**Background**

A specialist maker of air cylinders sells through dealers to machine builders and repair shops. They need a double-acting air cylinder of 1-1/2 in bore and 4 in stroke that swings between two pins and reports both ends of its stroke. Dealers also order other strokes and mounts, and repair worn units themselves.

**Goals**

- Move 40 kg along the rod, in any direction, on the machine's own guides, at up to 500 mm/s.
- Pull with at least 550 N at 100 psi (6.9 bar).
- Stop that load at full speed at both ends, without outside stops or metal striking metal.
- Withstand 250 psi (17.2 bar).
- Signal each end to a 24 V DC controller, at 100 mA at most. The user must be able to shift both signal points without opening the cylinder.
- Open with hand tools for new seals.
- Allow other strokes without new tooling.

**Constraints**

- Volume: 1,200 a year.
- Pin centres: 298.5 mm apart with the rod in, 400 mm with it out.
- Rear: a 3/4 in thick bracket with a 1/2 in pin (0.501 in at most), 28.6 mm behind the body.
- Front: a fork 19.5 mm wide with the same pin. The rod itself ends in a standard 7/16-20 UNF male thread, 19 mm long.
- Body: the NFPA 2 in square. Standard mounts fix to 1/4-28 threads on a 36.3 mm square.
- Fittings and sensors may stand 30 mm beyond the port face and 15 mm beyond one adjacent face, leads and hoses aside.
- Both 1/4 NPT ports share one face. The machine brings 1/4 in tube to the front and a 1/8 NPT fitting to the rear.
- Wiring: a loose lead at the front, an M8 plug at the rear.
- Mass: 2 kg at most.
- Surroundings: indoors, with dust and oil mist.
- The machine secures the load when its air is dumped.

---

## What the load asks of a 38.1 mm bore

The bore gives 1,140 mm² and 786 N of push at 6.9 bar. Pull is the tighter case, because the rod takes away area. A 5/8 in rod leaves 942 mm² and 650 N. A 1 in rod would leave 633 mm² and 437 N, below the 550 N asked.

Lifting 40 kg takes 392 N, or 60% of the pull. The other 258 N, before friction, accelerates the load at 6.4 m/s², so it reaches 500 mm/s in about 20 mm. At 4.2 bar the pull only equals the weight, so a vertical load needs clearly more than that.

The hardest load is the stop. The moving mass carries ½ × 40.5 × 0.5² = 5.1 J, and the air keeps pushing.

## Body and end stops

| Choice | Option | Result |
|---|---|---|
| Body | Tube clamped between square blocks by four tie rods | Chosen: opens with a spanner; a new stroke changes only the lengths of tube, tie rods and rod |
| Body | Tube screwed into its ends | Thread starts decide where the two ports face; every tube needs two large threads |
| Body | Tube rolled onto its ends | Cannot be opened for seals |
| Body | Extruded profile | Needs its own die for about 170 m a year |
| Stop | Urethane washer | Chosen: no setting |
| Stop | Air cushion | Needs a spear, seal and needle valve at each end, and setting for each load |
| Stop | Bare metal | With 0.2 mm of give, 5.1 J means 25 kN on average |

Each bumper is 20 × 32 × 8 mm and stands 1.6 mm proud. I estimate a squeeze of 1.3 mm at 17.2 bar. With the load moving down, the energy is then 5.1 J + (1,960 + 392) N × 1.3 mm = 8.2 J, or about 6 kN on average and roughly double at the peak. I size the load path for 13 kN and leave the bumper to a test.

A piston resting on a bumper would feel air only inside the 20 mm hole. At the head, less the rod, that is 116 mm² and 80 N. Two crossed slots under each bumper lead air to its outer edge too, which makes 452 mm² and 312 N; the whole piston feels it only once off the bumper.

## Lengths between the pins

Stroke, a 25.4 mm piston and two proud bumpers put the blocks 130.2 mm apart. With a 38.1 mm head and a 25.4 mm cap, the body is 193.7 mm long. The rear pin adds 28.6 mm. The retracted rod shoulder, jam nut and eye add 31.75 + 6.35 + 38.1 mm. The sum is 298.5 mm.

## Clamping the barrel

The barrel has a 3.2 mm wall; 17.2 bar puts 10 MPa of hoop stress in it. Its ends bear on the floors of 5 mm deep grooves, so nut torque does not set the stroke. A 38 mm spigot in each groove centres the bore and carries an O-ring.

Nuts at 11 N m give about 11 / (0.2 × 0.00635) = 8.7 kN per tie rod, 35 kN in all. That exceeds the 13 kN stop and puts 105 MPa on the barrel's 331 mm² end face. The 5.8 mm shanks clear the barrel by 0.56 mm.

## Guiding and sealing the rod

The rod runs in a separate bushing that also holds its seal and wiper. The collar floats in the head behind a retainer plate, with 0.15 mm of play across its diameter, so it settles on the rod instead of fighting the piston. A PTFE band guides the piston. With the rod out the two guides are only 55 mm apart, which is why side load stays with the machine's guides.

At 13 kN the rod's 9.4 mm thread reliefs see 187 MPa, the piston's 83 mm² seat 157 MPa, and the eye and clevis less than 60 MPa beside their pin holes. Tightening adds up to 20 / (0.2 × 0.0111) = 9 kN at the piston and 11 kN at the eye: at worst 265 MPa on the seat, where 6061-T6 yields at about 275 MPa, and 350 MPa in the front relief. How the joints share the load, and the reliefs' fatigue, must be worked out before release. As a 400 mm strut the rod buckles at about 39 kN, against 1,960 N of push.

## Pieces and processes at 1,200 a year

| Piece | Material | Process and what it asks |
|---|---|---|
| Head, cap, retainer | 6061-T6 | Milled from 2 in square bar, black anodised; one section for all |
| Barrel | 6063-T6 | Drawn tube, faced, honed, hard anodised, polished |
| Tie rods (4) | 42CrMo4 | Drawn rod at the thread's pitch diameter, threads rolled |
| Clevis | Ductile iron | Sand cast with draft; only working faces machined |
| Rod bushing | Cast iron | Seats turned in one chucking, PTFE coated |
| Piston | 6061-T6 | Grooves, pilot and thread turned in one chucking |
| Piston rod | C45 | Turned, ground, hard chromed, polished |
| Rod eye | 11SMnPb30 | Milled from flat bar, reamed, tapped |
| Clamp jaws, hooks (2 each) | 6061-T6 | Milled from flat bar |

Steel blocks would add about 0.7 kg and break the 2 kg limit. Milling the clevis from solid would cut away about two thirds of the block.

Bought parts are the seals, wiper, O-rings, bumpers, wear band, magnets, nuts, screws, switches, plug, fittings, tube, cord and cable tie.

## Sensing, air and leads

Two half-ring magnets lie under the wear band and trip reed switches through the aluminium wall. Each switch sits under a two-piece clamp on one tie rod. Slacken its single M3 screw and the switch slides.

The front switch has a loose lead, which runs back and under the barrel. The rear one has an M8 plug. A push-in elbow serves the front port and a reducing bush the rear. At 500 mm/s, air moves at 942 × 500 / 13.9 = 34 m/s through the tube's 4.2 mm bore. A short stub of tube, with an offcut of sensor cord tied to it, is also fitted.

The ports use an 11.4 mm tap drill, wider than the usual 11.1 mm. It cuts more easily but leaves a shallower thread at the fitting's tip. The fittings carry sealant, as NPT threads need.

## Assembly and service

1. Screw the piston to the rod with adhesive, at 20 N m, then add magnets, band and cups.
2. Fit the seals to the bushing, and the bumpers and O-rings to the blocks.
3. Screw the tie rods into the clevis. Add cap, barrel, piston, head, bushing and retainer, then tighten the nuts crosswise.
4. Fit the jam nut and eye at 25 N m, then the fittings and switches.

For new seals, slacken the switch clamps and remove the eye, jam nut and four tie-rod nuts. The clevis can stay on the machine. Even a new rod seal releases the clamping of the whole body; that is the price of using one set of fasteners.

## Check against the brief

| Target | Verdict |
|---|---|
| Bore and stroke | Met: 38.1 and 101.6 mm |
| 40 kg in any direction | Met at 6.9 bar in mid-stroke, by force: 650 N, less friction, against 392 N. At the head bumper, 312 N and its spring-back must start a hanging load: to be tested, and the bumper's face grooved if it sticks |
| Pull of 550 N | To be tested with the 17.2 bar cups: 650 N before friction, which may take 100 N at most |
| 500 mm/s | To be tested with the machine's valve |
| Stop at both ends | To be tested: 1.3 mm estimated, 1.6 mm available; the bumper's impact curve must show 8.9 J, the energy of a full 1.6 mm squeeze, within that, or the bumper must change |
| 17.2 bar | To be tested: all three U-cups are listed for 17.2 bar, as 17 bar ones would miss by 0.2 bar; their lips may rub harder |
| Signals, adjustable | To be tested: each switch must lie within about 5 mm of the magnet's middle; the rear one is drawn 7 mm forward of it and must be slid back at assembly, where 10 mm is free. Both are rated for 24 V and 100 mA |
| Hand-tool service, other strokes | Met: spanners and a 2.5 mm hex key; only tube, tie rods and rod change length |
| Pin centres | Met: 298.5 and 400 mm |
| Bracket, fork, pins | Met: 19.4 mm milled gap, 19.05 mm eye, holes at least 12.75 mm |
| Rod thread | Met: 7/16-20, 19.05 mm |
| Square and mount pattern | Met: 50.8 and 36.3 mm. At the front the tie rods stand out 17 mm: 9.5 mm for a mounting plate, 5.6 mm for the nut and two turns of thread. With 11.5 mm, the plate would leave the nut only 2 mm |
| Projections | Met: 27 mm at the elbow, 11 mm at the rear clamp |
| Ports and connections | Met, once the stub of tube is pulled out of the elbow |
| Mass | Estimated at 1.7 kg; to be weighed |
| Dust and oil mist | Wiper and IP67 switches fitted; to be tested |

Nothing locks the rod. Once the air is dumped, it holds no load.

design.py (build123d, millimetres) builds the pieces and their assembly, and ends with product, the parts list, where each made piece names the folder of its shop programs. Its other words: bodies: what moves as one, the first standing still; joins: how the copies of a body hold; joints: a tree, each at 0 in the pose drawn; flexible: thin and springy; stops: copies that meet at the end of a range; cables: drawn only; order: each copy with the way it comes from, and how far; show: about six seconds of the product at work; part_of: the larger machine; in_place: wound, tied or threaded where it sits; yearly: how many are made in a year; spec: the ratings, loads, sizes and flows of such a product; drives: what moves each axis; tools: tool points with their payload; tolerances: datums, sizes and fits that matter, by piece. Part 1 of 2:

FILE: design.py
"""Double-acting tie-rod air cylinder, 1-1/2 in bore x 4 in stroke, with rear clevis, rod eye and two reed switches."""

from math import acos, atan2, cos, degrees, hypot, pi, radians, sin, tan

from build123d import *


INCH = 25.4
BORE = 1.5 * INCH
STROKE = 4 * INCH
EDGE = 0.4  # edge break of the machined pieces
LEAD_IN = 0.5
DRILL_POINT = 140

# Threads: major diameter and pitch
TIE_THREAD, TIE_PITCH = INCH / 4, INCH / 28  # 1/4-28 UNF
ROD_THREAD, ROD_PITCH = 7 / 16 * INCH, INCH / 20  # 7/16-20 UNF
PORT_PIPE, PORT_PITCH = 0.54 * INCH, INCH / 18  # 1/4-18 NPT
PORT_THREAD = 13.1  # in the port it tapers 1 in 16, from 13.6 to 12.7; it is drawn parallel at the mean
BUSH_THREAD, BUSH_PITCH = 0.405 * INCH, INCH / 27  # 1/8 NPT
CLAMP_THREAD, CLAMP_PITCH = 3, 0.5  # M3
PLUG_THREAD, PLUG_PITCH = 8, 1  # M8 x 1 sensor connector

# Limits of the finished fits, under and over the size as drawn. The programs cut to their middle, less the coat.
BORE_FIT = (0, 0.039)  # H8
SPIGOT_FIT = (-0.039, 0)  # h8
ROD_FIT = (-0.018, 0)  # h7
BUSHING_FIT = (0, 0.027)  # H8
PIN_FIT = (-0.02, 0.03)

# Head, cap and retainer
BLOCK = 2 * INCH
HEAD_L = 1.5 * INCH
CAP_L = INCH
RETAINER_L = 3 / 8 * INCH
TIE_SQUARE = 1.43 * INCH  # NFPA tie-rod pattern
TIE_HOLE = 6.6
GROOVE_ID, GROOVE_OD, GROOVE_DEPTH = 38, 45, 5  # the barrel bears on its floor; its inner wall is the spigot that centres the barrel
TIE_RELIEF = 8  # opens the groove's wall where a tie rod passes
END_RING_ID, END_RING_CORD = 34.5, 1.8  # barrel O-ring
END_GLAND_D, END_GLAND_W, END_GLAND_AT = 35.4, 2.4, 1.2  # round the spigot: the ring is stretched 2.6% and squeezed 23%
END_GLAND_CUTTER = 6  # the T-slot cutter also relieves the groove's outer wall
BUMPER_ID, BUMPER_OD, BUMPER_T = 20, 32, 8  # urethane washer at each end of the stroke
BUMPER_PROUD = INCH / 16
RECESS_D, RECESS_DEPTH = BUMPER_OD + 0.4, BUMPER_T - BUMPER_PROUD  # the bumper's seat, with room to bulge
VENT_W, VENT_L, VENT_DEPTH = 3, 33, RECESS_DEPTH + 1.5  # two crossed slots lead the air under the bumper to the whole face of the resting piston
HEAD_PORT, CAP_PORT = 16.3, 14.7  # from each block's inner face
PORT_DRILL = 11.4  # the thread's minor diameter at the mouth; the mill doesn't tap the usual 7/16 in hole
PORT_DEPTH, PORT_DRILL_DEPTH = 19.4, 22  # tapped to gauge, right through the wall: 15 of full thread, where a fitting needs 10.2
HEAD_BORE = 20  # air passes between it and the rod
CAP_POCKET, CAP_POCKET_DEPTH = HEAD_BORE, 22
COLLAR_BORE, COLLAR_BORE_DEPTH = 33.4, 8
NOSE_BORE, TAIL_BORE_DEPTH = 28.7, 13

# Piston
PISTON_D, PISTON_L = 37.6, INCH
PISTON_LAND = 2
CUP_SECTION, CUP_H, CUP_GROOVE_W, CUP_PRELOAD = INCH / 8, 3.4, 4, 0.25  # U-cups of 1/8 in section
BAND_W, BAND_T, BAND_PLAY = 9.5, 1.55, 0.1
BAND_AT = PISTON_L / 2  # band and magnet; at each end of the stroke the magnet lies under a switch
BAND_GROOVE_D, BAND_GROOVE_W = BORE - BAND_PLAY - 2 * BAND_T, 9.8
MAGNET_W, MAGNET_T = 6.2, 4.8
MAGNET_GROOVE_D, MAGNET_GROOVE_W = 25, 6.4
BAND_GAP, MAGNET_GAP = 1.5, 0.3
PILOT_BORE, PILOT_BORE_DEPTH, PILOT_EDGE = 11.5, 6.5, 0.3  # just clears the thread, which leaves the rod's shoulder a seat of 83 mm2
SPANNER_HOLE, SPANNER_DEPTH, SPANNER_SPAN = 3, 4, 17  # inside the bumper's bore

# Barrel and tie rods
BARREL_D = 1.75 * INCH
BLOCK_GAP = STROKE + PISTON_L + 2 * BUMPER_PROUD
BARREL_L = BLOCK_GAP + 2 * GROOVE_DEPTH
BARREL_LEAD, BARREL_LEAD_L = 0.55, 1.5  # 20 degrees; it opens to 39.2, for the O-ring of 39.0 and the cups of 38.6
BARREL_EDGE = 0.1  # leaves an end face of 331 mm2, which the tie rods' 35 kN load to 105 MPa
BODY_L = HEAD_L + BLOCK_GAP + CAP_L
TIE_D = 5.8  # drawn stock of the rolled threads' pitch diameter
TIE_PROUD = 17  # beyond the retainer: room for a 9.5 mm mounting plate, the nut and two turns of thread
TIE_FRONT_THREAD, TIE_REAR_THREAD = 24.5, 14
NUT_AF, NUT_H = 7 / 16 * INCH, 7 / 32 * INCH

# Rod, bushing and eye
ROD_D = 5 / 8 * INCH
ROD_OUT = 1.25 * INCH + STROKE  # head face to the shoulder, rod out
ROD_L = BUMPER_PROUD + HEAD_L + ROD_OUT  # shoulder to shoulder
ROD_END = 0.75 * INCH  # NFPA style 1 male end
ROD_FLATS, ROD_FLATS_L = INCH / 2, 7
ROD_NECK_D, ROD_NECK_L = 15.1, ROD_FLATS_L + 0.3  # the flats lie on a neck that the seal's lip of 15.4 passes without touching
ROD_LEAD_L = 1.2  # from the neck up to the running face
RELIEF_D, RELIEF_W = 9.4, 3  # full-radius thread reliefs
THREAD_CHAMFER = 1
PILOT_D, PILOT_L, ROD_TAIL = PILOT_BORE - 0.04, 6, 25
ROD_ROLL = 7
NOSE_D, NOSE_L, NOSE_CHAMFER = NOSE_BORE - 0.15, RETAINER_L + INCH / 4, 0.8
COLLAR_D, COLLAR_L, TAIL_L = COLLAR_BORE - 0.15, COLLAR_BORE_DEPTH - 0.25, 12.5  # the bushing floats
BUSHING_BORE, TAIL_MOUTH = 15.97, 16.8
COLLAR_RING_ID, COLLAR_RING_CORD = 30, 1.8
COLLAR_GLAND_D, COLLAR_GLAND_W = 30.6, 2.4
ROD_CUP_D, ROD_CUP_AT = ROD_D + 2 * CUP_SECTION, -6.2  # wall behind the cup's heel
GREASE_D, GREASE_W, GREASE_AT = 17, 3, 1
WIPER_D, WIPER_W, WIPER_AT, WIPER_MOUTH = 7 / 8 * INCH, INCH / 8, 11, 19.9  # groove of a 5/8 x 7/8 in snap-in wiper
WIPER_PROUD = 0.8
JAM_AF, JAM_H = 11 / 16 * INCH, INCH / 4
EYE_T, EYE_W, EYE_L = 0.75 * INCH, INCH, 2 * INCH
EYE_PIN, EYE_TIP_R, EYE_EDGE = 1.5 * INCH, 14.5, 0.6
EYE_THREAD_DEPTH, EYE_DRILL_DEPTH, ROD_TAP_DRILL = 19, 23, 9.9
PIN_HOLE = 12.77  # running fit on NFPA 1/2 in pivot pins of 0.501 in at most

# Clevis
CLEVIS_BASE, CLEVIS_CORNER, CLEVIS_DRAFT = 3 / 8 * INCH, 2.5, 2
CLEVIS_PIN = 1.125 * INCH
CLEVIS_GAP = 19.4  # milled at the root for an NFPA eye bracket 3/4 in thick; the ears' draft opens it toward their tips
EAR_SPAN, EAR_TIP, EAR_TIP_R, EAR_LEAN = 47.2, 44, 10.5, 5
EAR_CAST_GAP, EAR_INNER_DRAFT, EAR_OUTER_DRAFT = 18.2, 3.5, 1.5
EAR_ROUND, EAR_FILLET, BASE_ROUND = 1.8, 1, 1.2
GAP_FLOOR, GAP_R = 1.5, 1  # where the milled throat runs out above the base
EAR_FACE = EAR_SPAN / 2 - (CLEVIS_PIN - CLEVIS_BASE) * tan(radians(EAR_OUTER_DRAFT))  # at the pin
TIE_L = TIE_PROUD + RETAINER_L + BODY_L + CLEVIS_BASE

# Switch clamps, about the middle of the hook's round beak; the screw lies along x. The beak wedges between tie rod and barrel, and
# the jaw rocks on its heel until its flank meets the tie rod's other side. That draws the jaw's pad down on a switch of either height.
CLAMP_W = 10.4
BEAK_R, BEAK_TOP, BEAK_BOTTOM = 2.2, 105, 305  # the hook's sides leave the beak at these angles
HOOK_ROOT, HOOK_UNDERSIDE = 2.1, 12.9  # lengths of those sides
HOOK_BACK, HOOK_WAIST = (10.4, 15.6), (1.4, 7)
HEEL, HEEL_R, HEEL_TOP, HEEL_BOTTOM = (5.2, 14.7), 0.8, 69, -45  # likewise the jaw's heel
HEEL_LEAN, HEEL_SEAT = 12, (0.75, -3.2)  # the hook's face leans over the heel and keeps it down
HEEL_GAP = 0.25  # drawn as the flank first meets the tie rod; the screw's last half turn shuts it
JAW_BACK, JAW_ROOF = 8.6, 8.1  # lengths of the sides that leave the heel
JAW_TOE = (-19.6, 23.9)
JAW_LIP = [(-22.5, 13.2), (-20.8, 12.7), (-18.2, 20.2)]  # hangs over the switch's far side, and keeps it in the slackened clamp
JAW_PAD, JAW_PAD_R = (-13, 16.8), 6
JAW_THROAT, JAW_LEG = (-4.2, 16.2), (-6.8, 5.3)
JAW_FLANK, FLANK_FROM_BEAK, FLANK_ENDS = 162, 6.6, (-2, -6.6)  # angle of the flank's normal, its distance and its ends
JAW_WAY = JAW_FLANK - 90  # the jaw lifts off this way
CLAMP_INSIDE_R, CLAMP_ROUND = 2.2, 0.6
SCREW_Y, SCREW_SEAT, SCREW_L, SCREW_HOLE = 11, 8.4, 12, 3.6  # the hole leaves the screw room to rock with the jaw
POCKET_W, POCKET_L, POCKET_Y = 6.4, 8.2, 10.6  # oval pocket for the screw's head
SCREW_HEAD_D, SCREW_HEAD_H, SCREW_KEY = 5.5, 3, 2.5
JAW_SPOT_D, JAW_SPOT_X = 4, 1.3  # flat start for the tap
REAR_CLAMP_AT, FRONT_CLAMP_AT = 146.5, 45.5  # behind the head's outer face
REAR_CLAMP_SWING, FRONT_CLAMP_SWING = -1.9, 7.2  # of the hook about its beak, with the pad on the switch

# Switches, about the barrel's axis; they start from the middle of their clamps
SWITCH_W, SWITCH_ROUND = 13, 0.8
SWITCH_VEE = 10  # each flank of the sole, which sits on barrels of any size
REAR_SWITCH_ANGLE, REAR_SWITCH_TOP, REAR_SWITCH_ENDS = 75, 31.3, (-11.5, 11)
FRONT_SWITCH_ANGLE, FRONT_SWITCH_TOP, FRONT_SWITCH_ENDS = 18, 37.5, (-26, 6.9)
FRONT_NOTCH, FRONT_NOTCH_ENDS = 3.8, (-6.7, 5.4)  # a plain square mounting notch runs right across the case
REAR_NOTCH, REAR_NOTCH_ENDS = 1, (-5.4, 5.4)
LAMP_D, LAMP_L, LAMP_SPOT = 5, 8.5, (28.3, 2.2)
LEAD_D, LEAD_SPOT = 3.6, (33.5, -2.5)
PLUG_SPOT = (27.5, -0.6)
NIPPLE_D, NIPPLE_L = 6.8, 4
SOCKET_D, SOCKET_L, SOCKET_THREAD_L = 6.4, 3.5, 5
COUPLING_D, COUPLING_L = 9.6, 8.3
PLUG_D, PLUG_GRIP_L, PLUG_L, PLUG_END_D, PLUG_RIBS = 8.6, 8, 24, 6.8, 6
PLUG_WAIST_AT, PLUG_WAIST_L = 3, 3
CORD_D = 4.4

# Fittings, from the port face
FITTING_THREADS, FITTING_TOP, FITTING_AF = 7.3, 13, 9 / 16 * INCH
FITTING_IN = 8.6  # hand tight and two turns
BUSH_BORE, BUSH_THREAD_L = 7, 7
ELBOW_AXIS, ELBOW_NECK, ELBOW_D, ELBOW_BORE = 21.2, 10.4, 11.2, 4.4
ELBOW_BODY_L, ELBOW_SLEEVE_L, ELBOW_REACH = 13.8, 18.8, 21.6
TUBE_D, TUBE_BORE, TUBE_STOP = INCH / 4, 4.2, 6.5

# Tube stub and the cord offcut that is tied to it, as they lie in the product
TIE_UP_AT, TIE_UP_WAY = Vector(38.5, -32.5, 20), Vector(-0.4, -0.9, -0.22).normalized()
STRAP_W, STRAP_T, STRAP_HEAD = 3.6, 1.1, (5, 6.2, 6)
TUBE_END = (30, -46.5, 13.5)
OFFCUT_UP = [(48.5, -21.5, 23), (56.5, -4.5, 27), (68, 14, 34), (79.5, 22, 42), (90, 25, 50)]
OFFCUT_END = (37, -52, 10)

AXIS_Z = BLOCK / 2
TIE_SPOTS = [(x * TIE_SQUARE / 2, y * TIE_SQUARE / 2) for x, y in ((1, 1), (-1, 1), (-1, -1), (1, -1))]
SPANNER_SPOTS = [(side * SPANNER_SPAN / 2, 0, -PISTON_L) for side in (1, -1)]
UP = (Align.CENTER, Align.CENTER, Align.MIN)
DOWN = (Align.CENTER, Align.CENTER, Align.MAX)


def polar(r, angle):
    return r * cos(radians(angle)), r * sin(radians(angle))


def turned(points, mode=Mode.ADD):
    """Revolves the outline of (diameter, z) points about z in the part that is being built."""
    with BuildSketch(Plane.XZ, mode=Mode.PRIVATE) as outline:
        Polygon(*[(d / 2, z) for d, z in points], align=None)
    revolve(outline.sketch, Axis.Z, mode=mode)


def ring_cut(inner, outer, z, width):
    turned([(inner, z), (outer, z), (outer, z + width), (inner, z + width)], Mode.SUBTRACT)


def tapped_hole(thread, depth, drill, drill_depth):
    """What a drill and tap take out, from z = 0 down."""
    point = drill / 2 / tan(radians(DRILL_POINT / 2))
    with BuildPart(mode=Mode.PRIVATE) as hole:
        turned([(0, 0), (thread, 0), (thread, -depth), (drill, -depth), (drill, -drill_depth), (0, -drill_depth - point)])
    return hole.part


def hexagon(across, height):
    """A hexagon with 30 degree corner chamfers, standing on z = 0."""
    corner = across / cos(radians(30)) + 0.2
    drop = (corner - 0.96 * across) / 2 * tan(radians(30))
    with BuildPart(mode=Mode.PRIVATE) as body:
        with BuildSketch():
            RegularPolygon(across / 2, 6, major_radius=False)
        extrude(amount=height)
        turned([(0, 0), (0.96 * across, 0), (corner, drop), (corner, height - drop), (0.96 * across, height), (0, height)], Mode.INTERSECT)
    return body.part


def block_outline():
    with BuildSketch(mode=Mode.PRIVATE) as outline:
        Rectangle(BLOCK, BLOCK)
        chamfer(outline.vertices(), EDGE)
    return outline.sketch


def square_block(length):
    """A length of the 2 in square section with its four tie-rod holes."""
    with BuildPart(mode=Mode.PRIVATE) as block:
        extrude(block_outline(), length)
        chamfer(block.edges().filter_by(Plane.XY), EDGE)
        with Locations(*TIE_SPOTS):
            Cylinder(TIE_HOLE / 2, length, align=UP, mode=Mode.SUBTRACT)
    return block.part


def end_block(length, port):
    """What head and cap share. The barrel meets the face at z = 0, and the port faces +x."""
    with BuildPart(mode=Mode.PRIVATE) as block:
        add(square_block(length))
        turned([(GROOVE_ID - 2 * EDGE, 0), (GROOVE_OD, 0), (GROOVE_OD, GROOVE_DEPTH), (GROOVE_ID, GROOVE_DEPTH), (GROOVE_ID, EDGE)], Mode.SUBTRACT)
        ring_cut(END_GLAND_D, END_GLAND_D + 2 * END_GLAND_CUTTER, END_GLAND_AT, END_GLAND_W)
        with Locations(*TIE_SPOTS):
            Cylinder(TIE_RELIEF / 2, GROOVE_DEPTH, align=UP, mode=Mode.SUBTRACT)
        Cylinder(RECESS_D / 2, RECESS_DEPTH, align=UP, mode=Mode.SUBTRACT)
        with BuildSketch(mode=Mode.PRIVATE) as vents:
            for turn in (45, -45):
                SlotOverall(VENT_L, VENT_W, rotation=turn)
        extrude(vents.sketch, VENT_DEPTH, dir=(0, 0, 1), mode=Mode.SUBTRACT)
        port_hole = tapped_hole(PORT_THREAD, PORT_DEPTH, PORT_DRILL, PORT_DRILL_DEPTH)
        with Locations(Location((BLOCK / 2, 0, port), (0, 90, 0))):
            add(port_hole, mode=Mode.SUBTRACT)
    return block.part


def make_head():
    with BuildPart() as head:
        add(end_block(HEAD_L, HEAD_PORT))
        mouth = [(COLLAR_BORE + 2 * LEAD_IN, 0), (COLLAR_BORE, LEAD_IN / tan(radians(30)))]  # eases the O-ring in
        steps = [(COLLAR_BORE, COLLAR_BORE_DEPTH), (NOSE_BORE, COLLAR_BORE_DEPTH), (NOSE_BORE, TAIL_BORE_DEPTH),
                 (HEAD_BORE, TAIL_BORE_DEPTH), (HEAD_BORE, HEAD_L), (0, HEAD_L)]
        turned([(d, HEAD_L - depth) for d, depth in [(0, 0), *mouth, *steps]], Mode.SUBTRACT)
    return head.part


def make_cap():
    with BuildPart() as cap:
        add(end_block(CAP_L, CAP_PORT))
        Cylinder(CAP_POCKET / 2, CAP_POCKET_DEPTH, align=UP, mode=Mode.SUBTRACT)
    return cap.part


def make_retainer():
    with BuildPart() as retainer:
        add(square_block(RETAINER_L))
        Cylinder(NOSE_BORE / 2, RETAINER_L, align=UP, mode=Mode.SUBTRACT)
        chamfer([e for e in retainer.edges().filter_by(GeomType.CIRCLE) if e.radius > TIE_HOLE], EDGE)
    return retainer.part


BARREL_MOUTH = [(BORE + 2 * BARREL_LEAD, 0), (BORE, BARREL_LEAD_L)]  # diameter, depth


def make_barrel():
    with BuildPart() as barrel:
        end = [*reversed(BARREL_MOUTH), (BARREL_D - 2 * BARREL_EDGE, 0), (BARREL_D, BARREL_EDGE)]
        turned(end + [(d, BARREL_L - z) for d, z in reversed(end)])
    return barrel.part


def make_tie_rod():
    with BuildPart() as rod:
        Cylinder(TIE_D / 2, TIE_L, align=UP)
        Cylinder(TIE_THREAD / 2, TIE_REAR_THREAD, align=UP)
        with Locations((0, 0, TIE_L)):
            Cylinder(TIE_THREAD / 2, TIE_FRONT_THREAD, align=DOWN)
        ends = rod.edges().filter_by(GeomType.CIRCLE).sort_by(Axis.Z)
        chamfer([ends[0], ends[-1]], LEAD_IN)
    return rod.part


def clevis_casting(stock=0.0):
    """The clevis as cast, with stock on the face that meets the cap (z = 0). The ears point to +z."""
    rise = EAR_TIP - CLEVIS_BASE + 1
    half, height = polar(EAR_TIP_R, EAR_LEAN)
    shoulder = EAR_TIP - EAR_TIP_R + height
    root = half + (shoulder - CLEVIS_BASE) * tan(radians(EAR_LEAN))
    with BuildPart(mode=Mode.PRIVATE) as ear:
        with BuildSketch(Plane.YZ):
            with BuildLine():
                Polyline((half, shoulder), (root, CLEVIS_BASE), (-root, CLEVIS_BASE), (-half, shoulder))
                ThreePointArc((-half, shoulder), (0, EAR_TIP), (half, shoulder))
            make_face()
        extrude(amount=BLOCK / 2)
        with BuildSketch(Plane.XZ):
            Polygon((EAR_CAST_GAP / 2, CLEVIS_BASE), (EAR_SPAN / 2, CLEVIS_BASE),
                    (EAR_SPAN / 2 - rise * tan(radians(EAR_OUTER_DRAFT)), CLEVIS_BASE + rise),
                    (EAR_CAST_GAP / 2 + rise * tan(radians(EAR_INNER_DRAFT)), CLEVIS_BASE + rise), align=None)
        extrude(amount=BLOCK, both=True, mode=Mode.INTERSECT)
        fillet([e for e in ear.edges() if e.center().Z > CLEVIS_BASE + 1 and e.bounding_box().size.X < EAR_ROUND * 2], EAR_ROUND)
    with BuildPart(mode=Mode.PRIVATE) as casting:
        for z in (-stock, CLEVIS_BASE):
            with BuildSketch(Plane.XY.offset(z)):
                draft = z * tan(radians(CLEVIS_DRAFT))
                RectangleRounded(BLOCK - 2 * draft, BLOCK - 2 * draft, CLEVIS_CORNER - draft)
        loft(ruled=True)
        fillet(casting.faces().sort_by(Axis.Z)[-1].edges(), BASE_ROUND)
        with PolarLocations(0, 2):
            add(ear.part)
        base_back = casting.faces().filter_by(Plane.XY).sort_by(Axis.Z)[-1]
        fillet([e for wire in base_back.inner_wires() for e in wire.edges()], EAR_FILLET)
    return casting.part


def make_clevis():
    with BuildPart() as clevis:
        add(clevis_casting())
        with BuildSketch(Plane.XZ):
            with Locations((0, CLEVIS_BASE + GAP_FLOOR)):
                RectangleRounded(CLEVIS_GAP, EAR_TIP, GAP_R, align=(Align.CENTER, Align.MIN))
        extrude(amount=BLOCK / 2, both=True, mode=Mode.SUBTRACT)
        with BuildPart(mode=Mode.PRIVATE) as pin_hole:
            mouth = [(PIN_HOLE, EAR_FACE - LEAD_IN), (PIN_HOLE + 4 * LEAD_IN, EAR_FACE + LEAD_IN), (0, EAR_FACE + LEAD_IN)]
            turned(mouth + [(d, -z) for d, z in reversed(mouth)])
        with Locations(Location((0, 0, CLEVIS_PIN), (0, 90, 0))):
            add(pin_hole.part, mode=Mode.SUBTRACT)
        with Locations(*TIE_SPOTS):
            Cylinder(TIE_THREAD / 2, 2 * CLEVIS_BASE, align=UP, mode=Mode.SUBTRACT)
    return clevis.part


# Outlines of the turned pieces, as (diameter, z) from the outer end inward
BUSHING_OUTSIDE = [(NOSE_D - 2 * NOSE_CHAMFER, NOSE_L), (NOSE_D, NOSE_L - NOSE_CHAMFER), (NOSE_D, 0), (COLLAR_D - 2 * EDGE, 0), (COLLAR_D, -EDGE),
                   (COLLAR_D, EDGE - COLLAR_L), (COLLAR_D - 2 * EDGE, -COLLAR_L), (NOSE_D, -COLLAR_L), (NOSE_D, LEAD_IN - TAIL_L), (NOSE_D - 2 * LEAD_IN, -TAIL_L)]
RELIEFS_AT = [-PILOT_L - RELIEF_W / 2, ROD_L + RELIEF_W / 2]
COLLAR_GLAND_AT = -(COLLAR_L + COLLAR_GLAND_W) / 2
PISTON_CUP_D = BORE - 2 * CUP_SECTION
PISTON_GROOVES = [(PISTON_CUP_D, -PISTON_LAND - CUP_GROOVE_W, CUP_GROOVE_W),  # root diameter, inner wall, width
                  (BAND_GROOVE_D, -BAND_AT - BAND_GROOVE_W / 2, BAND_GROOVE_W),
                  (MAGNET_GROOVE_D, -BAND_AT - MAGNET_GROOVE_W / 2, MAGNET_GROOVE_W),
                  (PISTON_CUP_D, PISTON_LAND - PISTON_L, CUP_GROOVE_W)]


def make_rod_bushing():
    """The retainer bears on the collar at z = 0."""
    with BuildPart() as bushing:
        cup_end = ROD_CUP_AT - CUP_GROOVE_W
        turned(BUSHING_OUTSIDE + [(TAIL_MOUTH + 2 * LEAD_IN, -TAIL_L), (TAIL_MOUTH, LEAD_IN - TAIL_L), (TAIL_MOUTH, cup_end), (BUSHING_BORE, cup_end),
                                  (BUSHING_BORE, WIPER_AT), (WIPER_MOUTH, WIPER_AT), (WIPER_MOUTH, NOSE_L)])
        ring_cut(COLLAR_GLAND_D, COLLAR_BORE, COLLAR_GLAND_AT, COLLAR_GLAND_W)
        ring_cut(ROD_D, ROD_CUP_D, cup_end, CUP_GROOVE_W)
        ring_cut(ROD_D, GREASE_D, GREASE_AT, GREASE_W)
        ring_cut(ROD_D, WIPER_D, WIPER_AT, WIPER_W)
    return bushing.part


def make_piston():
    """The rod's shoulder seats on z = 0."""
    with BuildPart() as piston:
        turned([(PILOT_BORE + 2 * PILOT_EDGE, 0), (PISTON_D - 2 * LEAD_IN, 0), (PISTON_D, -LEAD_IN), (PISTON_D, LEAD_IN - PISTON_L),
                (PISTON_D - 2 * LEAD_IN, -PISTON_L), (ROD_THREAD, -PISTON_L), (ROD_THREAD, -PILOT_BORE_DEPTH),
                (PILOT_BORE, -PILOT_BORE_DEPTH), (PILOT_BORE, -PILOT_EDGE)])
        for root, z, width in PISTON_GROOVES:
            ring_cut(root, BORE, z, width)
        with Locations(*SPANNER_SPOTS):
            Cylinder(SPANNER_HOLE / 2, SPANNER_DEPTH, align=UP, mode=Mode.SUBTRACT)
    return piston.part


def make_piston_rod():
    """The piston seats on z = 0, the jam nut on z = ROD_L."""
    with BuildPart() as rod:
        tip, chamfered = ROD_L + ROD_END, ROD_THREAD - 2 * THREAD_CHAMFER
        turned([(0, -ROD_TAIL), (chamfered, -ROD_TAIL), (ROD_THREAD, THREAD_CHAMFER - ROD_TAIL), (ROD_THREAD, RELIEFS_AT[0]),
                (PILOT_D, RELIEFS_AT[0]), (PILOT_D, 0), (ROD_D, 0),
                (ROD_D, ROD_L - ROD_NECK_L - ROD_LEAD_L), (ROD_NECK_D, ROD_L - ROD_NECK_L), (ROD_NECK_D, ROD_L), (ROD_THREAD, ROD_L),
                (ROD_THREAD, tip - THREAD_CHAMFER), (chamfered, tip), (0, tip)])
        with BuildSketch(Plane.XZ):
            with Locations(*[((RELIEF_D + ROD_D) / 2, z) for z in RELIEFS_AT]):
                SlotOverall(ROD_D, RELIEF_W)
        revolve(axis=Axis.Z, mode=Mode.SUBTRACT)
        with Locations(*[(0, side * (ROD_FLATS + ROD_D) / 2, ROD_L) for side in (1, -1)]):
            Box(ROD_D, ROD_D, ROD_FLATS_L, align=DOWN, mode=Mode.SUBTRACT)
    return rod.part


def eye_outline():
    """The eye as seen along its pin: x across, y from the threaded face to the tip."""
    with BuildSketch(mode=Mode.PRIVATE) as outline:
        shoulder = EYE_L - EYE_TIP_R + (EYE_TIP_R**2 - EYE_W**2 / 4) ** 0.5
        with BuildLine():
            Polyline((-EYE_W / 2, shoulder), (-EYE_W / 2, 0), (EYE_W / 2, 0), (EYE_W / 2, shoulder))
            ThreePointArc((EYE_W / 2, shoulder), (0, EYE_L), (-EYE_W / 2, shoulder))
        make_face()
    return outline.sketch


def make_rod_eye():
    """The jam nut bears on z = 0, and the pin lies along x."""
    with BuildPart() as eye:
        with BuildSketch(Plane.YZ):
            add(eye_outline())
            with Locations((0, EYE_PIN)):
                Circle(PIN_HOLE / 2, mode=Mode.SUBTRACT)
        extrude(amount=EYE_T / 2, both=True)
        chamfer(eye.faces().filter_by(Axis.X).edges(), EYE_EDGE)
        with Locations(Rot(180, 0, 0)):
            add(tapped_hole(ROD_THREAD, EYE_THREAD_DEPTH, ROD_TAP_DRILL, EYE_DRILL_DEPTH), mode=Mode.SUBTRACT)
    return eye.part


def tangent_line(centre, radius, angle, *stations):
    """Points on the line that touches a circle at this angle, counted anticlockwise from the contact."""
    contact = Vector(centre) + Vector(polar(radius, angle))
    return [tuple(contact + Vector(polar(station, angle + 90)))[:2] for station in stations]


def round_corners(outline, corners, radius):
    fillet([outline.vertices().sort_by_distance(corner)[0] for corner in corners], radius)


def jaw_outline():
    top, knee = tangent_line(HEEL, HEEL_R, HEEL_TOP, 0, JAW_BACK)
    bottom, roof = tangent_line(HEEL, HEEL_R, HEEL_BOTTOM, 0, -JAW_ROOF)
    tip, root = tangent_line((0, 0), FLANK_FROM_BEAK, JAW_FLANK, *FLANK_ENDS)
    with BuildSketch(mode=Mode.PRIVATE) as outline:
        with BuildLine():
            Polyline(top, knee, JAW_TOE, *JAW_LIP, JAW_PAD, JAW_THROAT, JAW_LEG, tip, root, roof, bottom)
            RadiusArc(bottom, top, -HEEL_R)
        make_face()
        round_corners(outline, [root, JAW_LIP[-1], JAW_THROAT], CLAMP_INSIDE_R)
        round_corners(outline, [JAW_TOE, *JAW_LIP[:-1], JAW_LEG], CLAMP_ROUND)
        round_corners(outline, [JAW_PAD], JAW_PAD_R)
    return outline.sketch


def hook_outline():
    top, root = tangent_line((0, 0), BEAK_R, BEAK_TOP, 0, -HOOK_ROOT)
    bottom, back = tangent_line((0, 0), BEAK_R, BEAK_BOTTOM, 0, HOOK_UNDERSIDE)
    brow, hollow = tangent_line(HEEL, HEEL_R + HEEL_GAP, HEEL_LEAN, *HEEL_SEAT)
    with BuildSketch(mode=Mode.PRIVATE) as outline:
        with BuildLine():
            Polyline(bottom, back, HOOK_BACK, brow, hollow, HOOK_WAIST, root, top)
            ThreePointArc(top, (-BEAK_R, 0), bottom)
        make_face()
        round_corners(outline, [root, hollow], CLAMP_INSIDE_R)
        round_corners(outline, [back, HOOK_BACK], CLAMP_ROUND)
    return outline.sketch


def along_screw(x):
    return Location((x, SCREW_Y, 0), (0, 90, 0))


def make_clamp_jaw():
    with BuildPart() as jaw:
        extrude(jaw_outline(), CLAMP_W / 2, dir=(0, 0, 1), both=True)
        with Locations(along_screw(JAW_SPOT_X)):
            Cylinder(JAW_SPOT_D / 2, SCREW_L, align=UP, mode=Mode.SUBTRACT)
            Cylinder(CLAMP_THREAD / 2, SCREW_L, align=DOWN, mode=Mode.SUBTRACT)
    return jaw.part


def make_clamp_hook():
    with BuildPart() as hook:
        extrude(hook_outline(), CLAMP_W / 2, dir=(0, 0, 1), both=True)
        with BuildSketch(Plane.YZ.offset(SCREW_SEAT)):
            with Locations((POCKET_Y, 0)):
                SlotOverall(POCKET_L, POCKET_W)
        extrude(amount=SCREW_L, mode=Mode.SUBTRACT)
        with Locations(along_screw(SCREW_SEAT)):
            Cylinder(SCREW_HOLE / 2, SCREW_L, align=DOWN, mode=Mode.SUBTRACT)
    return hook.part


# Bought pieces


def hex_nut(across, height, thread):
    with BuildPart(mode=Mode.PRIVATE) as nut:
        add(hexagon(across, height))
        Cylinder(thread / 2, height, align=UP, mode=Mode.SUBTRACT)
    return nut.part


def make_tie_rod_nut():
    return hex_nut(NUT_AF, NUT_H, TIE_THREAD)


def make_jam_nut():
    return hex_nut(JAM_AF, JAM_H, ROD_THREAD)


def make_clamp_screw():
    with BuildPart() as screw:
        Cylinder(SCREW_HEAD_D / 2, SCREW_HEAD_H, align=UP)
        Cylinder(CLAMP_THREAD / 2, SCREW_L, align=DOWN)
        ends = screw.edges().sort_by(Axis.Z)
        chamfer([ends[0], ends[-1]], CLAMP_THREAD / 10)
        with BuildSketch(Plane.XY.offset(SCREW_HEAD_H)):
            RegularPolygon(SCREW_KEY / 2, 6, major_radius=False)
        extrude(amount=-0.55 * SCREW_HEAD_H, mode=Mode.SUBTRACT)
    return screw.part


def o_ring(bore, cord):
    with BuildPart(mode=Mode.PRIVATE) as ring:
        Torus((bore + cord) / 2, cord / 2)
    return ring.part


def make_barrel_o_ring():
    return o_ring(END_RING_ID, END_RING_CORD)


def make_bumper():
    with BuildPart() as bumper:
        Cylinder(BUMPER_OD / 2, BUMPER_T, align=DOWN)
        Cylinder(BUMPER_ID / 2, BUMPER_T, align=DOWN, mode=Mode.SUBTRACT)
    return bumper.part


def make_bushing_o_ring():
    return o_ring(COLLAR_RING_ID, COLLAR_RING_CORD)


def u_cup(inner):
    """The heel lies on z = 0; the lips open toward +z and are drawn into the walls that they press on."""
    outer, middle, lip = inner + 2 * CUP_SECTION, inner + CUP_SECTION, 2 * CUP_PRELOAD
    flank = [(0.2, 0), (0.2, 0.2 * CUP_H), (-lip, 0.85 * CUP_H), (0.4, CUP_H), (1.5, CUP_H), (2.5, 0.45 * CUP_H)]
    with BuildPart(mode=Mode.PRIVATE) as cup:
        turned([(inner + d, z) for d, z in flank] + [(middle, 0.4 * CUP_H)] + [(outer - d, z) for d, z in reversed(flank)])
    return cup.part


def make_piston_seal():
    return u_cup(PISTON_CUP_D)


def make_rod_seal():
    return u_cup(ROD_D)


def make_rod_wiper():
    with BuildPart() as wiper:
        heel, tip, lip = WIPER_W - 0.2, NOSE_L - WIPER_AT + WIPER_PROUD, ROD_D - 2 * CUP_PRELOAD
        turned([(ROD_D + 1, 0), (WIPER_D, 0), (WIPER_D, heel), (WIPER_MOUTH - 0.2, heel), (WIPER_MOUTH - 0.4, NOSE_L - WIPER_AT),
                (ROD_D + 0.8, tip), (lip, tip), (ROD_D + 1, heel)])
    return wiper.part


def make_wear_band():
    with BuildPart() as band:
        Cylinder(BAND_GROOVE_D / 2 + BAND_T, BAND_W)
        Cylinder(BAND_GROOVE_D / 2, BAND_W, mode=Mode.SUBTRACT)
        Box(BAND_GAP, BORE, BAND_W, align=(Align.CENTER, Align.MIN, Align.CENTER), mode=Mode.SUBTRACT)
    return band.part


def make_piston_magnet():
    """One of two half rings, on the +y side."""
    with BuildPart() as magnet:
        Cylinder(MAGNET_GROOVE_D / 2 + MAGNET_T, MAGNET_W)
        Cylinder(MAGNET_GROOVE_D / 2, MAGNET_W, mode=Mode.SUBTRACT)
        split(bisect_by=Plane.ZX.offset(MAGNET_GAP / 2))
    return magnet.part


def pipe_stud(bore):
    """The 1/4 NPT end and hexagon of a fitting. The port face is z = 0."""
    # The taper thread is drawn parallel, and its bare turns as rings
    with BuildPart(mode=Mode.PRIVATE) as stud:
        root = PORT_PIPE - 1.2 * PORT_PITCH
        crests = [(d, (turn + part) * PORT_PITCH) for turn in range(5) for d, part in ((PORT_PIPE, 0.15), (root, 0.55), (PORT_PIPE, 0.95))]
        turned([(0, -FITTING_IN), (PORT_DRILL, -FITTING_IN), (PORT_THREAD, PORT_PITCH / 2 - FITTING_IN), (PORT_THREAD, 0), *crests,
                (PORT_PIPE, FITTING_THREADS), (0, FITTING_THREADS)])
        with Locations((0, 0, FITTING_THREADS)):
            add(hexagon(FITTING_AF, FITTING_TOP - FITTING_THREADS))
        Cylinder(bore / 2, 2 * FITTING_TOP, mode=Mode.SUBTRACT)
    return stud.part


def make_reducing_bush():
    with BuildPart() as bush:
        add(pipe_stud(BUSH_BORE))
        with Locations((0, 0, FITTING_TOP)):
            Cylinder(BUSH_THREAD / 2, BUSH_THREAD_L, align=DOWN, mode=Mode.SUBTRACT)
    return bush.part


def make_elbow():
    """The tube goes in from +x."""
    with BuildPart() as elbow:
        with Locations(Rot(0, 0, 15)):
            add(pipe_stud(ELBOW_BORE))
        with Locations((0, 0, FITTING_TOP)):
            Cylinder(ELBOW_NECK / 2, ELBOW_AXIS - FITTING_TOP, align=UP)
        with Locations((0, 0, ELBOW_AXIS)):
            Sphere(ELBOW_NECK / 2)
            with BuildPart(mode=Mode.PRIVATE) as pad:  # spanner pads
                Box(ELBOW_D / 2, ELBOW_D, ELBOW_D / 2)
                fillet(pad.edges().filter_by(Axis.Y), 1)
            add(pad.part)
        with BuildPart(mode=Mode.PRIVATE) as socket:  # body, sleeve and release collar
            sleeve, stem, collar = ELBOW_D - 1, TUBE_D + 1.8, ELBOW_REACH - 1.6
            turned([(0, 0), (ELBOW_NECK, 0), (ELBOW_NECK, 3), (ELBOW_D, 4), (ELBOW_D, ELBOW_BODY_L), (sleeve, ELBOW_BODY_L), (sleeve, ELBOW_SLEEVE_L),
                    (stem, ELBOW_SLEEVE_L), (stem, collar), (ELBOW_D - EDGE, collar), (ELBOW_D - EDGE, ELBOW_REACH - EDGE), (sleeve, ELBOW_REACH), (0, ELBOW_REACH)])
        with Locations(Location((0, 0, ELBOW_AXIS), (0, 90, 0))):
            add(socket.part)
            Cylinder(ELBOW_BORE / 2, ELBOW_REACH, align=UP, mode=Mode.SUBTRACT)
            with Locations((0, 0, TUBE_STOP)):
                Cylinder(TUBE_D / 2, ELBOW_REACH, align=UP, mode=Mode.SUBTRACT)
        Cylinder(ELBOW_BORE / 2, ELBOW_AXIS + ELBOW_BORE / 4, align=UP, mode=Mode.SUBTRACT)
    return elbow.part


ELBOW_AT = Vector(BLOCK / 2 + ELBOW_AXIS, HEAD_L - HEAD_PORT, AXIS_Z)
TIE_UP = Plane(TIE_UP_AT, x_dir=Vector(0, 0, 1).cross(TIE_UP_WAY), z_dir=TIE_UP_WAY)
OFFCUT_X = (TUBE_D + CORD_D) / 2


def soft_length(path, outer, bore=0.0):
    """A tube or cord along a path that is given in the product; its origin is the middle of the cable tie."""
    with BuildPart(mode=Mode.PRIVATE) as length:
        path = TIE_UP.to_local_coords(path)
        with BuildSketch(Plane(path @ 0, z_dir=path % 0)):
            Circle(outer / 2)
            if bore:
                Circle(bore / 2, mode=Mode.SUBTRACT)
        sweep(path=path)
    return length.part


def make_air_tube():
    out = Vector(0, -1, 0)
    stop, mouth = ELBOW_AT + out * TUBE_STOP, ELBOW_AT + out * ELBOW_REACH
    before, after = TIE_UP_AT - TIE_UP_WAY * STRAP_W / 2, TIE_UP_AT + TIE_UP_WAY * STRAP_W / 2
    with BuildLine(mode=Mode.PRIVATE) as path:
        Line(stop, mouth)
        Spline(mouth, before, tangents=(out, TIE_UP_WAY))
        Line(before, after)
        TangentArc(after, TUBE_END, tangent=TIE_UP_WAY)
    return soft_length(path.wire(), TUBE_D, TUBE_BORE)


def make_cord_offcut():
    tied = TIE_UP.from_local_coords((OFFCUT_X, 0, 0))
    before, after = tied - TIE_UP_WAY * STRAP_W / 2, tied + TIE_UP_WAY * STRAP_W / 2
    with BuildLine(mode=Mode.PRIVATE) as path:
        Spline(*reversed(OFFCUT_UP), before, tangents=(Vector(OFFCUT_UP[-2]) - Vector(OFFCUT_UP[-1]), TIE_UP_WAY))
        Line(before, after)
        TangentArc(after, OFFCUT_END, tangent=TIE_UP_WAY)
    return soft_length(path.wire(), CORD_D)


def make_cable_tie():
    with BuildPart() as tie:
        lean = degrees(acos((TUBE_D - CORD_D) / 2 / OFFCUT_X))  # where the strap leaves the tube for the cord
        for grow, mode in ((STRAP_T, Mode.ADD), (0, Mode.SUBTRACT)):
            with BuildSketch():
                Circle(TUBE_D / 2 + grow)
                with Locations((OFFCUT_X, 0)):
                    Circle(CORD_D / 2 + grow)
                (x0, y0), (x1, y1) = polar(TUBE_D / 2 + grow, lean), polar(CORD_D / 2 + grow, lean)
                Polygon((x0, -y0), (OFFCUT_X + x1, -y1), (OFFCUT_X + x1, y1), (x0, y0), align=None)
            extrude(amount=STRAP_W / 2, both=True, mode=mode)
        with BuildPart(mode=Mode.PRIVATE) as head:
            Box(*STRAP_HEAD)
            fillet(head.edges(), STRAP_T / 2)
            with Locations((0, STRAP_HEAD[1] / 2, 0)):
                Box(2 * STRAP_T, 2 * STRAP_T, STRAP_W, mode=Mode.SUBTRACT)  # the tail is cut off in this slot
        with Locations((OFFCUT_X + (CORD_D + STRAP_T + STRAP_HEAD[0]) / 2, 0, 0)):
            add(head.part)
    return tie.part


def switch_case(top, ends, notch, notch_ends):
    """A case whose vee sole sits on the +x side of the barrel, which lies about z."""
    apex = BARREL_D / 2 / cos(radians(SWITCH_VEE))
    edge = apex - SWITCH_W / 2 * tan(radians(SWITCH_VEE))
    with BuildPart(mode=Mode.PRIVATE) as case:
        with BuildSketch(Plane.XY.offset(ends[0])):
            Polygon((apex, 0), (edge, -SWITCH_W / 2), (top, -SWITCH_W / 2), (top, SWITCH_W / 2), (edge, SWITCH_W / 2), align=None)
        extrude(amount=ends[1] - ends[0])
        fillet([e for e in case.edges() if e.center().X > apex + EDGE], SWITCH_ROUND)
        with Locations((top - notch, 0, notch_ends[0])):
            Box(notch, SWITCH_W, notch_ends[1] - notch_ends[0], align=(Align.MIN, Align.CENTER, Align.MIN), mode=Mode.SUBTRACT)
        floor = case.faces().filter_by(Axis.X).sort_by(Axis.X)[0]
        fillet(floor.edges().filter_by(Axis.Z), SWITCH_ROUND)
    return case.part


def make_rear_switch():
    with BuildPart() as switch:
        add(switch_case(REAR_SWITCH_TOP, REAR_SWITCH_ENDS, REAR_NOTCH, REAR_NOTCH_ENDS))
        socket = make_switch_socket()
        with Locations((*PLUG_SPOT, REAR_SWITCH_ENDS[1])):
            Cylinder(NIPPLE_D / 2, NIPPLE_L, align=UP)
            with Locations((0, 0, NIPPLE_L)):
                add(socket, mode=Mode.SUBTRACT)
    return switch.part


def make_switch_socket():
    """The connector, whose stem is potted into the case below z = 0."""
    with BuildPart(mode=Mode.PRIVATE) as socket:
        stem, end = SOCKET_D - 2, SOCKET_L + SOCKET_THREAD_L
        turned([(0, -NIPPLE_L), (stem + 1, -NIPPLE_L), (stem + 1, 1 - NIPPLE_L), (stem, 1 - NIPPLE_L), (stem, 0), (SOCKET_D, 0),
                (SOCKET_D, SOCKET_L), (PLUG_THREAD, SOCKET_L), (PLUG_THREAD, end), (0, end)])
    return socket.part


def make_front_switch():
    with BuildPart() as switch:
        add(switch_case(FRONT_SWITCH_TOP, FRONT_SWITCH_ENDS, FRONT_NOTCH, FRONT_NOTCH_ENDS))
        lamp = make_switch_lamp()
        with Locations((*LAMP_SPOT, FRONT_SWITCH_ENDS[0])):
            add(lamp, mode=Mode.SUBTRACT)
        with Locations((*LEAD_SPOT, FRONT_SWITCH_ENDS[0])):
            Cylinder(LEAD_D / 2 + EDGE, 2 * EDGE, align=DOWN)
    return switch.part


def make_switch_lamp():
    """A 5 mm LED, whose flange is potted into the case above z = 0."""
    with BuildPart(mode=Mode.PRIVATE) as lamp:
        with Locations((0, 0, LAMP_D / 2)):
            Cylinder(LAMP_D / 2 + EDGE, 1, align=UP)
            Cylinder(LAMP_D / 2, LAMP_L, align=DOWN)
        with Locations((0, 0, LAMP_D / 2 - LAMP_L)):
            Sphere(LAMP_D / 2)
    return lamp.part


def make_plug_nut():
    with BuildPart() as nut:
        turned([(PLUG_THREAD, 0), (COUPLING_D - 2 * EDGE, 0), (COUPLING_D, EDGE), (COUPLING_D, COUPLING_L - EDGE), (COUPLING_D - 2 * EDGE, COUPLING_L), (PLUG_THREAD, COUPLING_L)])
        for third in (1, 2):
            ring_cut(COUPLING_D - EDGE, COUPLING_D + EDGE, (third * COUPLING_L - 1.5 * EDGE) / 3, EDGE)
    return nut.part


def make_plug_body():
    """Moulded grip and ribbed boot; the coupling nut ends at z = 0."""
    with BuildPart() as plug:
        insert = SOCKET_THREAD_L - COUPLING_L
        turned([(0, insert), (PLUG_THREAD, insert), (PLUG_THREAD, 0), (PLUG_D, 0), (PLUG_D, PLUG_GRIP_L), (PLUG_END_D, PLUG_L), (0, PLUG_L)])
        ring_cut(PLUG_D - 2 * EDGE, PLUG_D + 1, PLUG_WAIST_AT, PLUG_WAIST_L)
        step = (PLUG_L - PLUG_GRIP_L) / (PLUG_RIBS + 1)
        for rib in range(PLUG_RIBS):
            ring_cut(PLUG_END_D - 1, PLUG_D + 1, PLUG_GRIP_L + (rib + 0.5) * step, step / 3)
    return plug.part


def station(behind):
    """On the cylinder's axis, so far behind the head's outer face; z points the way the rod goes out."""
    return Location((0, behind, AXIS_Z), (90, 0, 0))


def point(place, *at):
    return [round(v, 2) for v in (place * Pos(*at)).position]


def clamp_places(side, swing):
    """Where a hook, its jaw and their screw lie. side: on the tie rod's axis, with the barrel's axis at 225 degrees."""
    to_barrel, to_beak = hypot(*TIE_SPOTS[0]), TIE_D / 2 + BEAK_R
    beak = 225 + degrees(acos((to_barrel**2 + to_beak**2 - (BARREL_D / 2 + BEAK_R) ** 2) / (2 * to_barrel * to_beak)))
    hook = side * Pos(*polar(to_beak, beak)) * Rot(0, 0, -swing)
    tie_rod = Vector(polar(-to_beak, beak + swing)) - Vector(HEEL)
    reach = FLANK_FROM_BEAK - TIE_D / 2 - Vector(HEEL).dot(Vector(polar(1, JAW_FLANK)))
    rock = degrees(atan2(tie_rod.Y, tie_rod.X) - acos(reach / tie_rod.length)) - JAW_FLANK
    jaw = hook * Pos(*HEEL) * Rot(0, 0, rock) * Pos(*HEEL).inverse()
    seat = SCREW_SEAT + max((SCREW_Y + rim * SCREW_HEAD_D / 2 - HEEL[1]) * tan(radians(rock)) for rim in (1, -1))
    return hook, jaw, jaw * along_screw(seat)

BACKWARD = Rot(180, 0, 0)
TO_PORT = Rot(0, 90, 0)
HEAD_AT = station(HEAD_L)
CAP_AT = station(HEAD_L + BLOCK_GAP) * BACKWARD
CLEVIS_AT = station(BODY_L) * BACKWARD
CAP_PORT_AT = CAP_AT * Pos(BLOCK / 2, 0, CAP_PORT) * TO_PORT
ROD_AT = station(HEAD_L + BUMPER_PROUD) * Rot(0, 0, ROD_ROLL)
MAGNET_AT = ROD_AT * Pos(0, 0, -BAND_AT)
EYE_AT = ROD_AT * Pos(0, 0, ROD_L + JAM_H)
REAR_SWITCH_AT = station(REAR_CLAMP_AT) * Rot(0, 0, REAR_SWITCH_ANGLE)
FRONT_SWITCH_AT = station(FRONT_CLAMP_AT) * Rot(0, 0, FRONT_SWITCH_ANGLE)
SOCKET_AT = REAR_SWITCH_AT * Pos(*PLUG_SPOT, REAR_SWITCH_ENDS[1] + NIPPLE_L)
PLUG_AT = SOCKET_AT * Pos(0, 0, SOCKET_L)
HOOKS_AT, JAWS_AT, SCREWS_AT = zip(clamp_places(station(REAR_CLAMP_AT) * Pos(*TIE_SPOTS[0]), REAR_CLAMP_SWING),
                                   clamp_places(station(FRONT_CLAMP_AT) * Pos(*TIE_SPOTS[0]) * Rot(0, 0, 90) * BACKWARD, FRONT_CLAMP_SWING))
END_RING_AT = Pos(0, 0, END_GLAND_AT + END_GLAND_W / 2)

if __name__ == "__main__":
    tie_rod, tie_rod_nut, barrel_o_ring, piston_seal = make_tie_rod(), make_tie_rod_nut(), make_barrel_o_ring(), make_piston_seal()
    bumper, piston_magnet, clamp_jaw, clamp_hook, clamp_screw = make_bumper(), make_piston_magnet(), make_clamp_jaw(), make_clamp_hook(), make_clamp_screw()
    assembly = Compound(children=[
        CLEVIS_AT * make_clevis(),  # Clevis-1
        CAP_AT * make_cap(),  # Cap-1
        station(HEAD_L + BLOCK_GAP + GROOVE_DEPTH) * make_barrel(),  # Barrel-1
        HEAD_AT * make_head(),  # Head-1
        *[block * END_RING_AT * barrel_o_ring for block in (CAP_AT, HEAD_AT)],  # Barrel O-ring
        *[block * Pos(0, 0, RECESS_DEPTH) * bumper for block in (CAP_AT, HEAD_AT)],  # Bumper
        station(0) * make_retainer(),  # Retainer-1
        *[station(BODY_L + CLEVIS_BASE) * Pos(*spot) * tie_rod for spot in TIE_SPOTS],  # Tie rod
        *[station(-RETAINER_L) * Pos(*spot) * tie_rod_nut for spot in TIE_SPOTS],  # Tie-rod nut
        station(0) * make_rod_bushing(),  # Rod bushing-1
        station(-COLLAR_GLAND_AT - COLLAR_GLAND_W / 2) * make_bushing_o_ring(),  # Bushing O-ring-1
        station(-ROD_CUP_AT) * BACKWARD * make_rod_seal(),  # Rod seal-1
        station(-WIPER_AT) * make_rod_wiper(),  # Rod wiper-1
        ROD_AT * make_piston_rod(),  # Piston rod-1
        ROD_AT * make_piston(),  # Piston-1
        ROD_AT * Pos(0, 0, -PISTON_LAND - CUP_GROOVE_W) * piston_seal,  # Piston seal-1
        ROD_AT * Pos(0, 0, PISTON_LAND + CUP_GROOVE_W - PISTON_L) * BACKWARD * piston_seal,  # Piston seal-2
        *[MAGNET_AT * Rot(0, 0, turn) * piston_magnet for turn in (0, 180)],  # Piston magnet
        MAGNET_AT * make_wear_band(),  # Wear band-1
        ROD_AT * Pos(0, 0, ROD_L) * Rot(0, 0, 30 - ROD_ROLL) * make_jam_nut(),  # Jam nut-1
        EYE_AT * make_rod_eye(),  # Rod eye-1
        CAP_PORT_AT * make_reducing_bush(),  # Reducing bush-1
        HEAD_AT * Pos(BLOCK / 2, 0, HEAD_PORT) * TO_PORT * Rot(0, 0, 180) * make_elbow(),  # Elbow-1
        TIE_UP.location * make_air_tube(),  # Air tube-1
        TIE_UP.location * make_cord_offcut(),  # Cord offcut-1
        TIE_UP.location * make_cable_tie(),  # Cable tie-1
        *[place * clamp_jaw for place in JAWS_AT],  # Clamp jaw
        *[place * clamp_hook for place in HOOKS_AT],  # Clamp hook
        *[place * clamp_screw for place in SCREWS_AT],  # Clamp screw
        REAR_SWITCH_AT * make_rear_switch(),  # Rear switch-1
        SOCKET_AT * make_switch_socket(),  # Switch socket-1
        PLUG_AT * make_plug_nut(),  # Plug nut-1
        PLUG_AT * Pos(0, 0, COUPLING_L) * make_plug_body(),  # Plug body-1
        FRONT_SWITCH_AT * make_front_switch(),  # Front switch-1
        FRONT_SWITCH_AT * Pos(*LAMP_SPOT, FRONT_SWITCH_ENDS[0]) * make_switch_lamp(),  # Switch lamp-1
    ])


def thread(male, d, pitch, start, end):
    return {"male": male, "d": round(d, 2), "pitch": round(pitch, 3), "from": list(start), "to": list(end)}


def rod_thread(male, z0, z1):
    return thread(male, ROD_THREAD, ROD_PITCH, (0, 0, z0), (0, 0, z1))


def port_thread(z):
    return thread(False, PORT_THREAD, PORT_PITCH, (BLOCK / 2, 0, z), (BLOCK / 2 - PORT_DEPTH, 0, z))


FITTING_THREAD = thread(True, PORT_THREAD, PORT_PITCH, (0, 0, FITTING_THREADS), (0, 0, -FITTING_IN))
FRONT_SWITCH_NAME = "reed switch for tie-rod cylinders, normally open, 5 to 240 V, 100 mA, with lamp and PVC lead, IP67"
REAR_SWITCH_NAME = "reed switch for tie-rod cylinders, normally open, 5 to 60 V, 100 mA, with M8 connector, IP67"
PLUG_NAME = "moulded sensor cord plug M8 A, 3 contacts, straight, 60 V, 3 A"
OUT, BACK, PORT_SIDE = [0, -1, 0], [0, 1, 0], [1, 0, 0]
WORKING_BAR, RATED_BAR = 6.9, 17.2  # 100 and 250 psi
RATED_PUSH, PEAK_PUSH = (int(pi * BORE**2 / 4 * bar / 10) for bar in (WORKING_BAR, RATED_BAR))  # N


def way(place, *direction):
    return [round(v, 3) for v in (place * Pos(*direction)).position - place.position]


def fit_clamp(n, switch_at, switch):
    """The switch goes onto the barrel, the jaw hangs over it and the tie rod, and the hook and screw go in from the side."""
    jaw, hook = JAWS_AT[n - 1], HOOKS_AT[n - 1]
    return [{"put": switch, "from": way(switch_at, 1, 0, 0), "travel": 30},
            {"put": [f"Clamp jaw-{n}"], "from": way(jaw, *polar(1, JAW_WAY), 0), "travel": 30},
            {"put": [f"Clamp hook-{n}"], "from": way(hook, 1, 0, 0), "travel": 25},
            {"put": [f"Clamp screw-{n}"], "from": way(jaw, 1, 0, 0), "travel": 25}]  # 0.6 N m, with low-strength thread locker


product = {
    "name": "Tie-rod air cylinder, 1-1/2 in bore x 4 in stroke",
    "yearly": 1200,
    "pieces": {
        "Head": {"folder": "head", "material": "aluminium 6061-T6", "finish": "#1c2733 anodised", "threads": [port_thread(HEAD_PORT)]},
        "Cap": {"folder": "cap", "material": "aluminium 6061-T6", "finish": "#1c2733 anodised", "threads": [port_thread(CAP_PORT)]},
        "Retainer": {"folder": "retainer", "material": "aluminium 6061-T6", "finish": "#1c2733 anodised"},
        "Barrel": {"folder": "barrel", "material": "aluminium 6063-T6", "finish": "anodised aluminium"},
        "Tie rod": {"folder": "tie_rod", "material": "alloy steel 42CrMo4", "finish": "blackened steel",
                    "threads": [thread(True, TIE_THREAD, TIE_PITCH, (0, 0, z0), (0, 0, z1)) for z0, z1 in ((0, TIE_REAR_THREAD), (TIE_L - TIE_FRONT_THREAD, TIE_L))]},
        "Clevis": {"folder": "clevis", "material": "ductile iron", "finish": "blackened steel",
                   "threads": [thread(False, TIE_THREAD, TIE_PITCH, (*spot, 0), (*spot, CLEVIS_BASE)) for spot in TIE_SPOTS]},
        "Rod bushing": {"folder": "rod_bushing", "material": "cast iron", "finish": "#26302f paint"},  # the finish is a baked PTFE coat
        "Piston": {"folder": "piston", "material": "aluminium 6061-T6", "finish": "aluminium", "threads": [rod_thread(False, -PILOT_BORE_DEPTH, -PISTON_L)]},
        "Piston rod": {"folder": "piston_rod", "material": "steel C45", "finish": "chrome",
                       "threads": [rod_thread(True, -PILOT_L - RELIEF_W, -ROD_TAIL), rod_thread(True, ROD_L + RELIEF_W, ROD_L + ROD_END)]},
        "Rod eye": {"folder": "rod_eye", "material": "free-cutting steel 11SMnPb30", "finish": "blackened steel", "threads": [rod_thread(False, 0, EYE_THREAD_DEPTH)]},
        "Clamp jaw": {"folder": "clamp_jaw", "material": "aluminium 6061-T6", "finish": "aluminium"},
        "Clamp hook": {"folder": "clamp_hook", "material": "aluminium 6061-T6", "finish": "aluminium"},
        "Tie-rod nut": {"bought": "hexagon nut 1/4-28 UNF, grade 8", "material": "steel", "finish": "blackened steel", "grams": 3.3,
                        "threads": [thread(False, TIE_THREAD, TIE_PITCH, (0, 0, 0), (0, 0, NUT_H))]},
        "Jam nut": {"bought": "hexagon jam nut 7/16-20 UNF", "material": "steel", "finish": "zinc steel", "grams": 8.2, "threads": [rod_thread(False, 0, JAM_H)]},
        "Clamp screw": {"bought": "ISO4762 M3x12", "finish": "stainless steel"},
        "Barrel O-ring": {"bought": "ORING 34.5x1.8", "material": "rubber NBR"},
        "Bushing O-ring": {"bought": "ORING 30x1.8", "material": "rubber NBR"},
        "Bumper": {"bought": "urethane bumper washer 20 x 32 x 8, 95 Shore A", "material": "TPU", "finish": "#c8922a rubber", "grams": 4.6},
        "Piston seal": {"bought": "pneumatic U-cup seal 1-1/4 x 1-1/2 in, nitrile, 250 psi (17.2 bar)", "material": "rubber NBR", "finish": "black rubber", "grams": 1.1},
        "Rod seal": {"bought": "pneumatic U-cup seal 5/8 x 7/8 in, nitrile, 250 psi (17.2 bar)", "material": "rubber NBR", "finish": "black rubber", "grams": 0.6},
        "Rod wiper": {"bought": "snap-in rod wiper 5/8 x 7/8 in, urethane", "material": "TPU", "finish": "black rubber", "grams": 0.8},
        "Wear band": {"bought": "split piston wear band 1-1/2 x 3/8 in, filled PTFE", "material": "PTFE", "finish": "#d8d2c0 plastic", "grams": 3.6, "flexible": True},
        "Piston magnet": {"bought": "half-ring magnet 25 x 34.6 x 6.2, nitrile-bonded NdFeB, 0.45 T, axial", "material": "rubber NBR", "finish": "#3a302c plastic",
                          "grams": 7},
        "Reducing bush": {"bought": "hexagon reducing bush 1/4 NPT to 1/8 NPT, with thread sealant, 20 bar", "material": "brass", "finish": "nickel", "grams": 14,
                          "threads": [FITTING_THREAD, thread(False, BUSH_THREAD, BUSH_PITCH, (0, 0, FITTING_TOP), (0, 0, FITTING_TOP - BUSH_THREAD_L))]},
        "Elbow": {"bought": "push-in elbow 1/4 NPT with thread sealant, 1/4 in tube, swivelling, all metal, 20 bar", "material": "brass", "finish": "nickel", "grams": 36, "threads": [FITTING_THREAD]},
        "Air tube": {"bought": "nylon air tube 1/4 in, 20 bar", "material": "PA12", "finish": "#c9cfd0 plastic", "grams": 1.2, "flexible": True},
        "Cord offcut": {"bought": "PVC sensor cord 4.4 mm, offcut", "material": "soft PVC", "finish": "#e0c020 plastic", "grams": 2.8},  # cut at both ends, and dead
        "Cable tie": {"bought": "cable tie 3.6 x 140, nylon, 180 N", "material": "pa66", "finish": "black plastic", "grams": 0.4, "flexible": True},
        "Rear switch": {"bought": REAR_SWITCH_NAME, "material": "aluminium", "finish": "aluminium", "grams": 7},
        "Switch socket": {"bought": REAR_SWITCH_NAME, "material": "PBT", "finish": "black plastic", "grams": 1,
                          "threads": [thread(True, PLUG_THREAD, PLUG_PITCH, (0, 0, SOCKET_L), (0, 0, SOCKET_L + SOCKET_THREAD_L))]},
        "Plug nut": {"bought": PLUG_NAME, "material": "brass", "finish": "nickel", "grams": 1.5, "threads": [thread(False, PLUG_THREAD, PLUG_PITCH, (0, 0, 0), (0, 0, SOCKET_THREAD_L))]},
        "Plug body": {"bought": PLUG_NAME, "material": "PVC", "finish": "#e0c020 plastic", "grams": 2.5},
        "Front switch": {"bought": FRONT_SWITCH_NAME, "material": "aluminium", "finish": "aluminium", "grams": 14},
        "Switch lamp": {"bought": FRONT_SWITCH_NAME, "material": "epoxy", "finish": "#a01028 plastic", "grams": 0.3},
    },
    # The rod slides, and can turn until the eye is pinned. That one fit is split here: the rings slide, and the piston turns in them
    "bodies": {"body": [],
               "piston rings": ["Piston seal-1", "Piston seal-2", "Wear band-1"],
               "rod": ["Piston rod-1", "Piston-1", "Piston magnet-1", "Piston magnet-2", "Jam nut-1", "Rod eye-1"]},
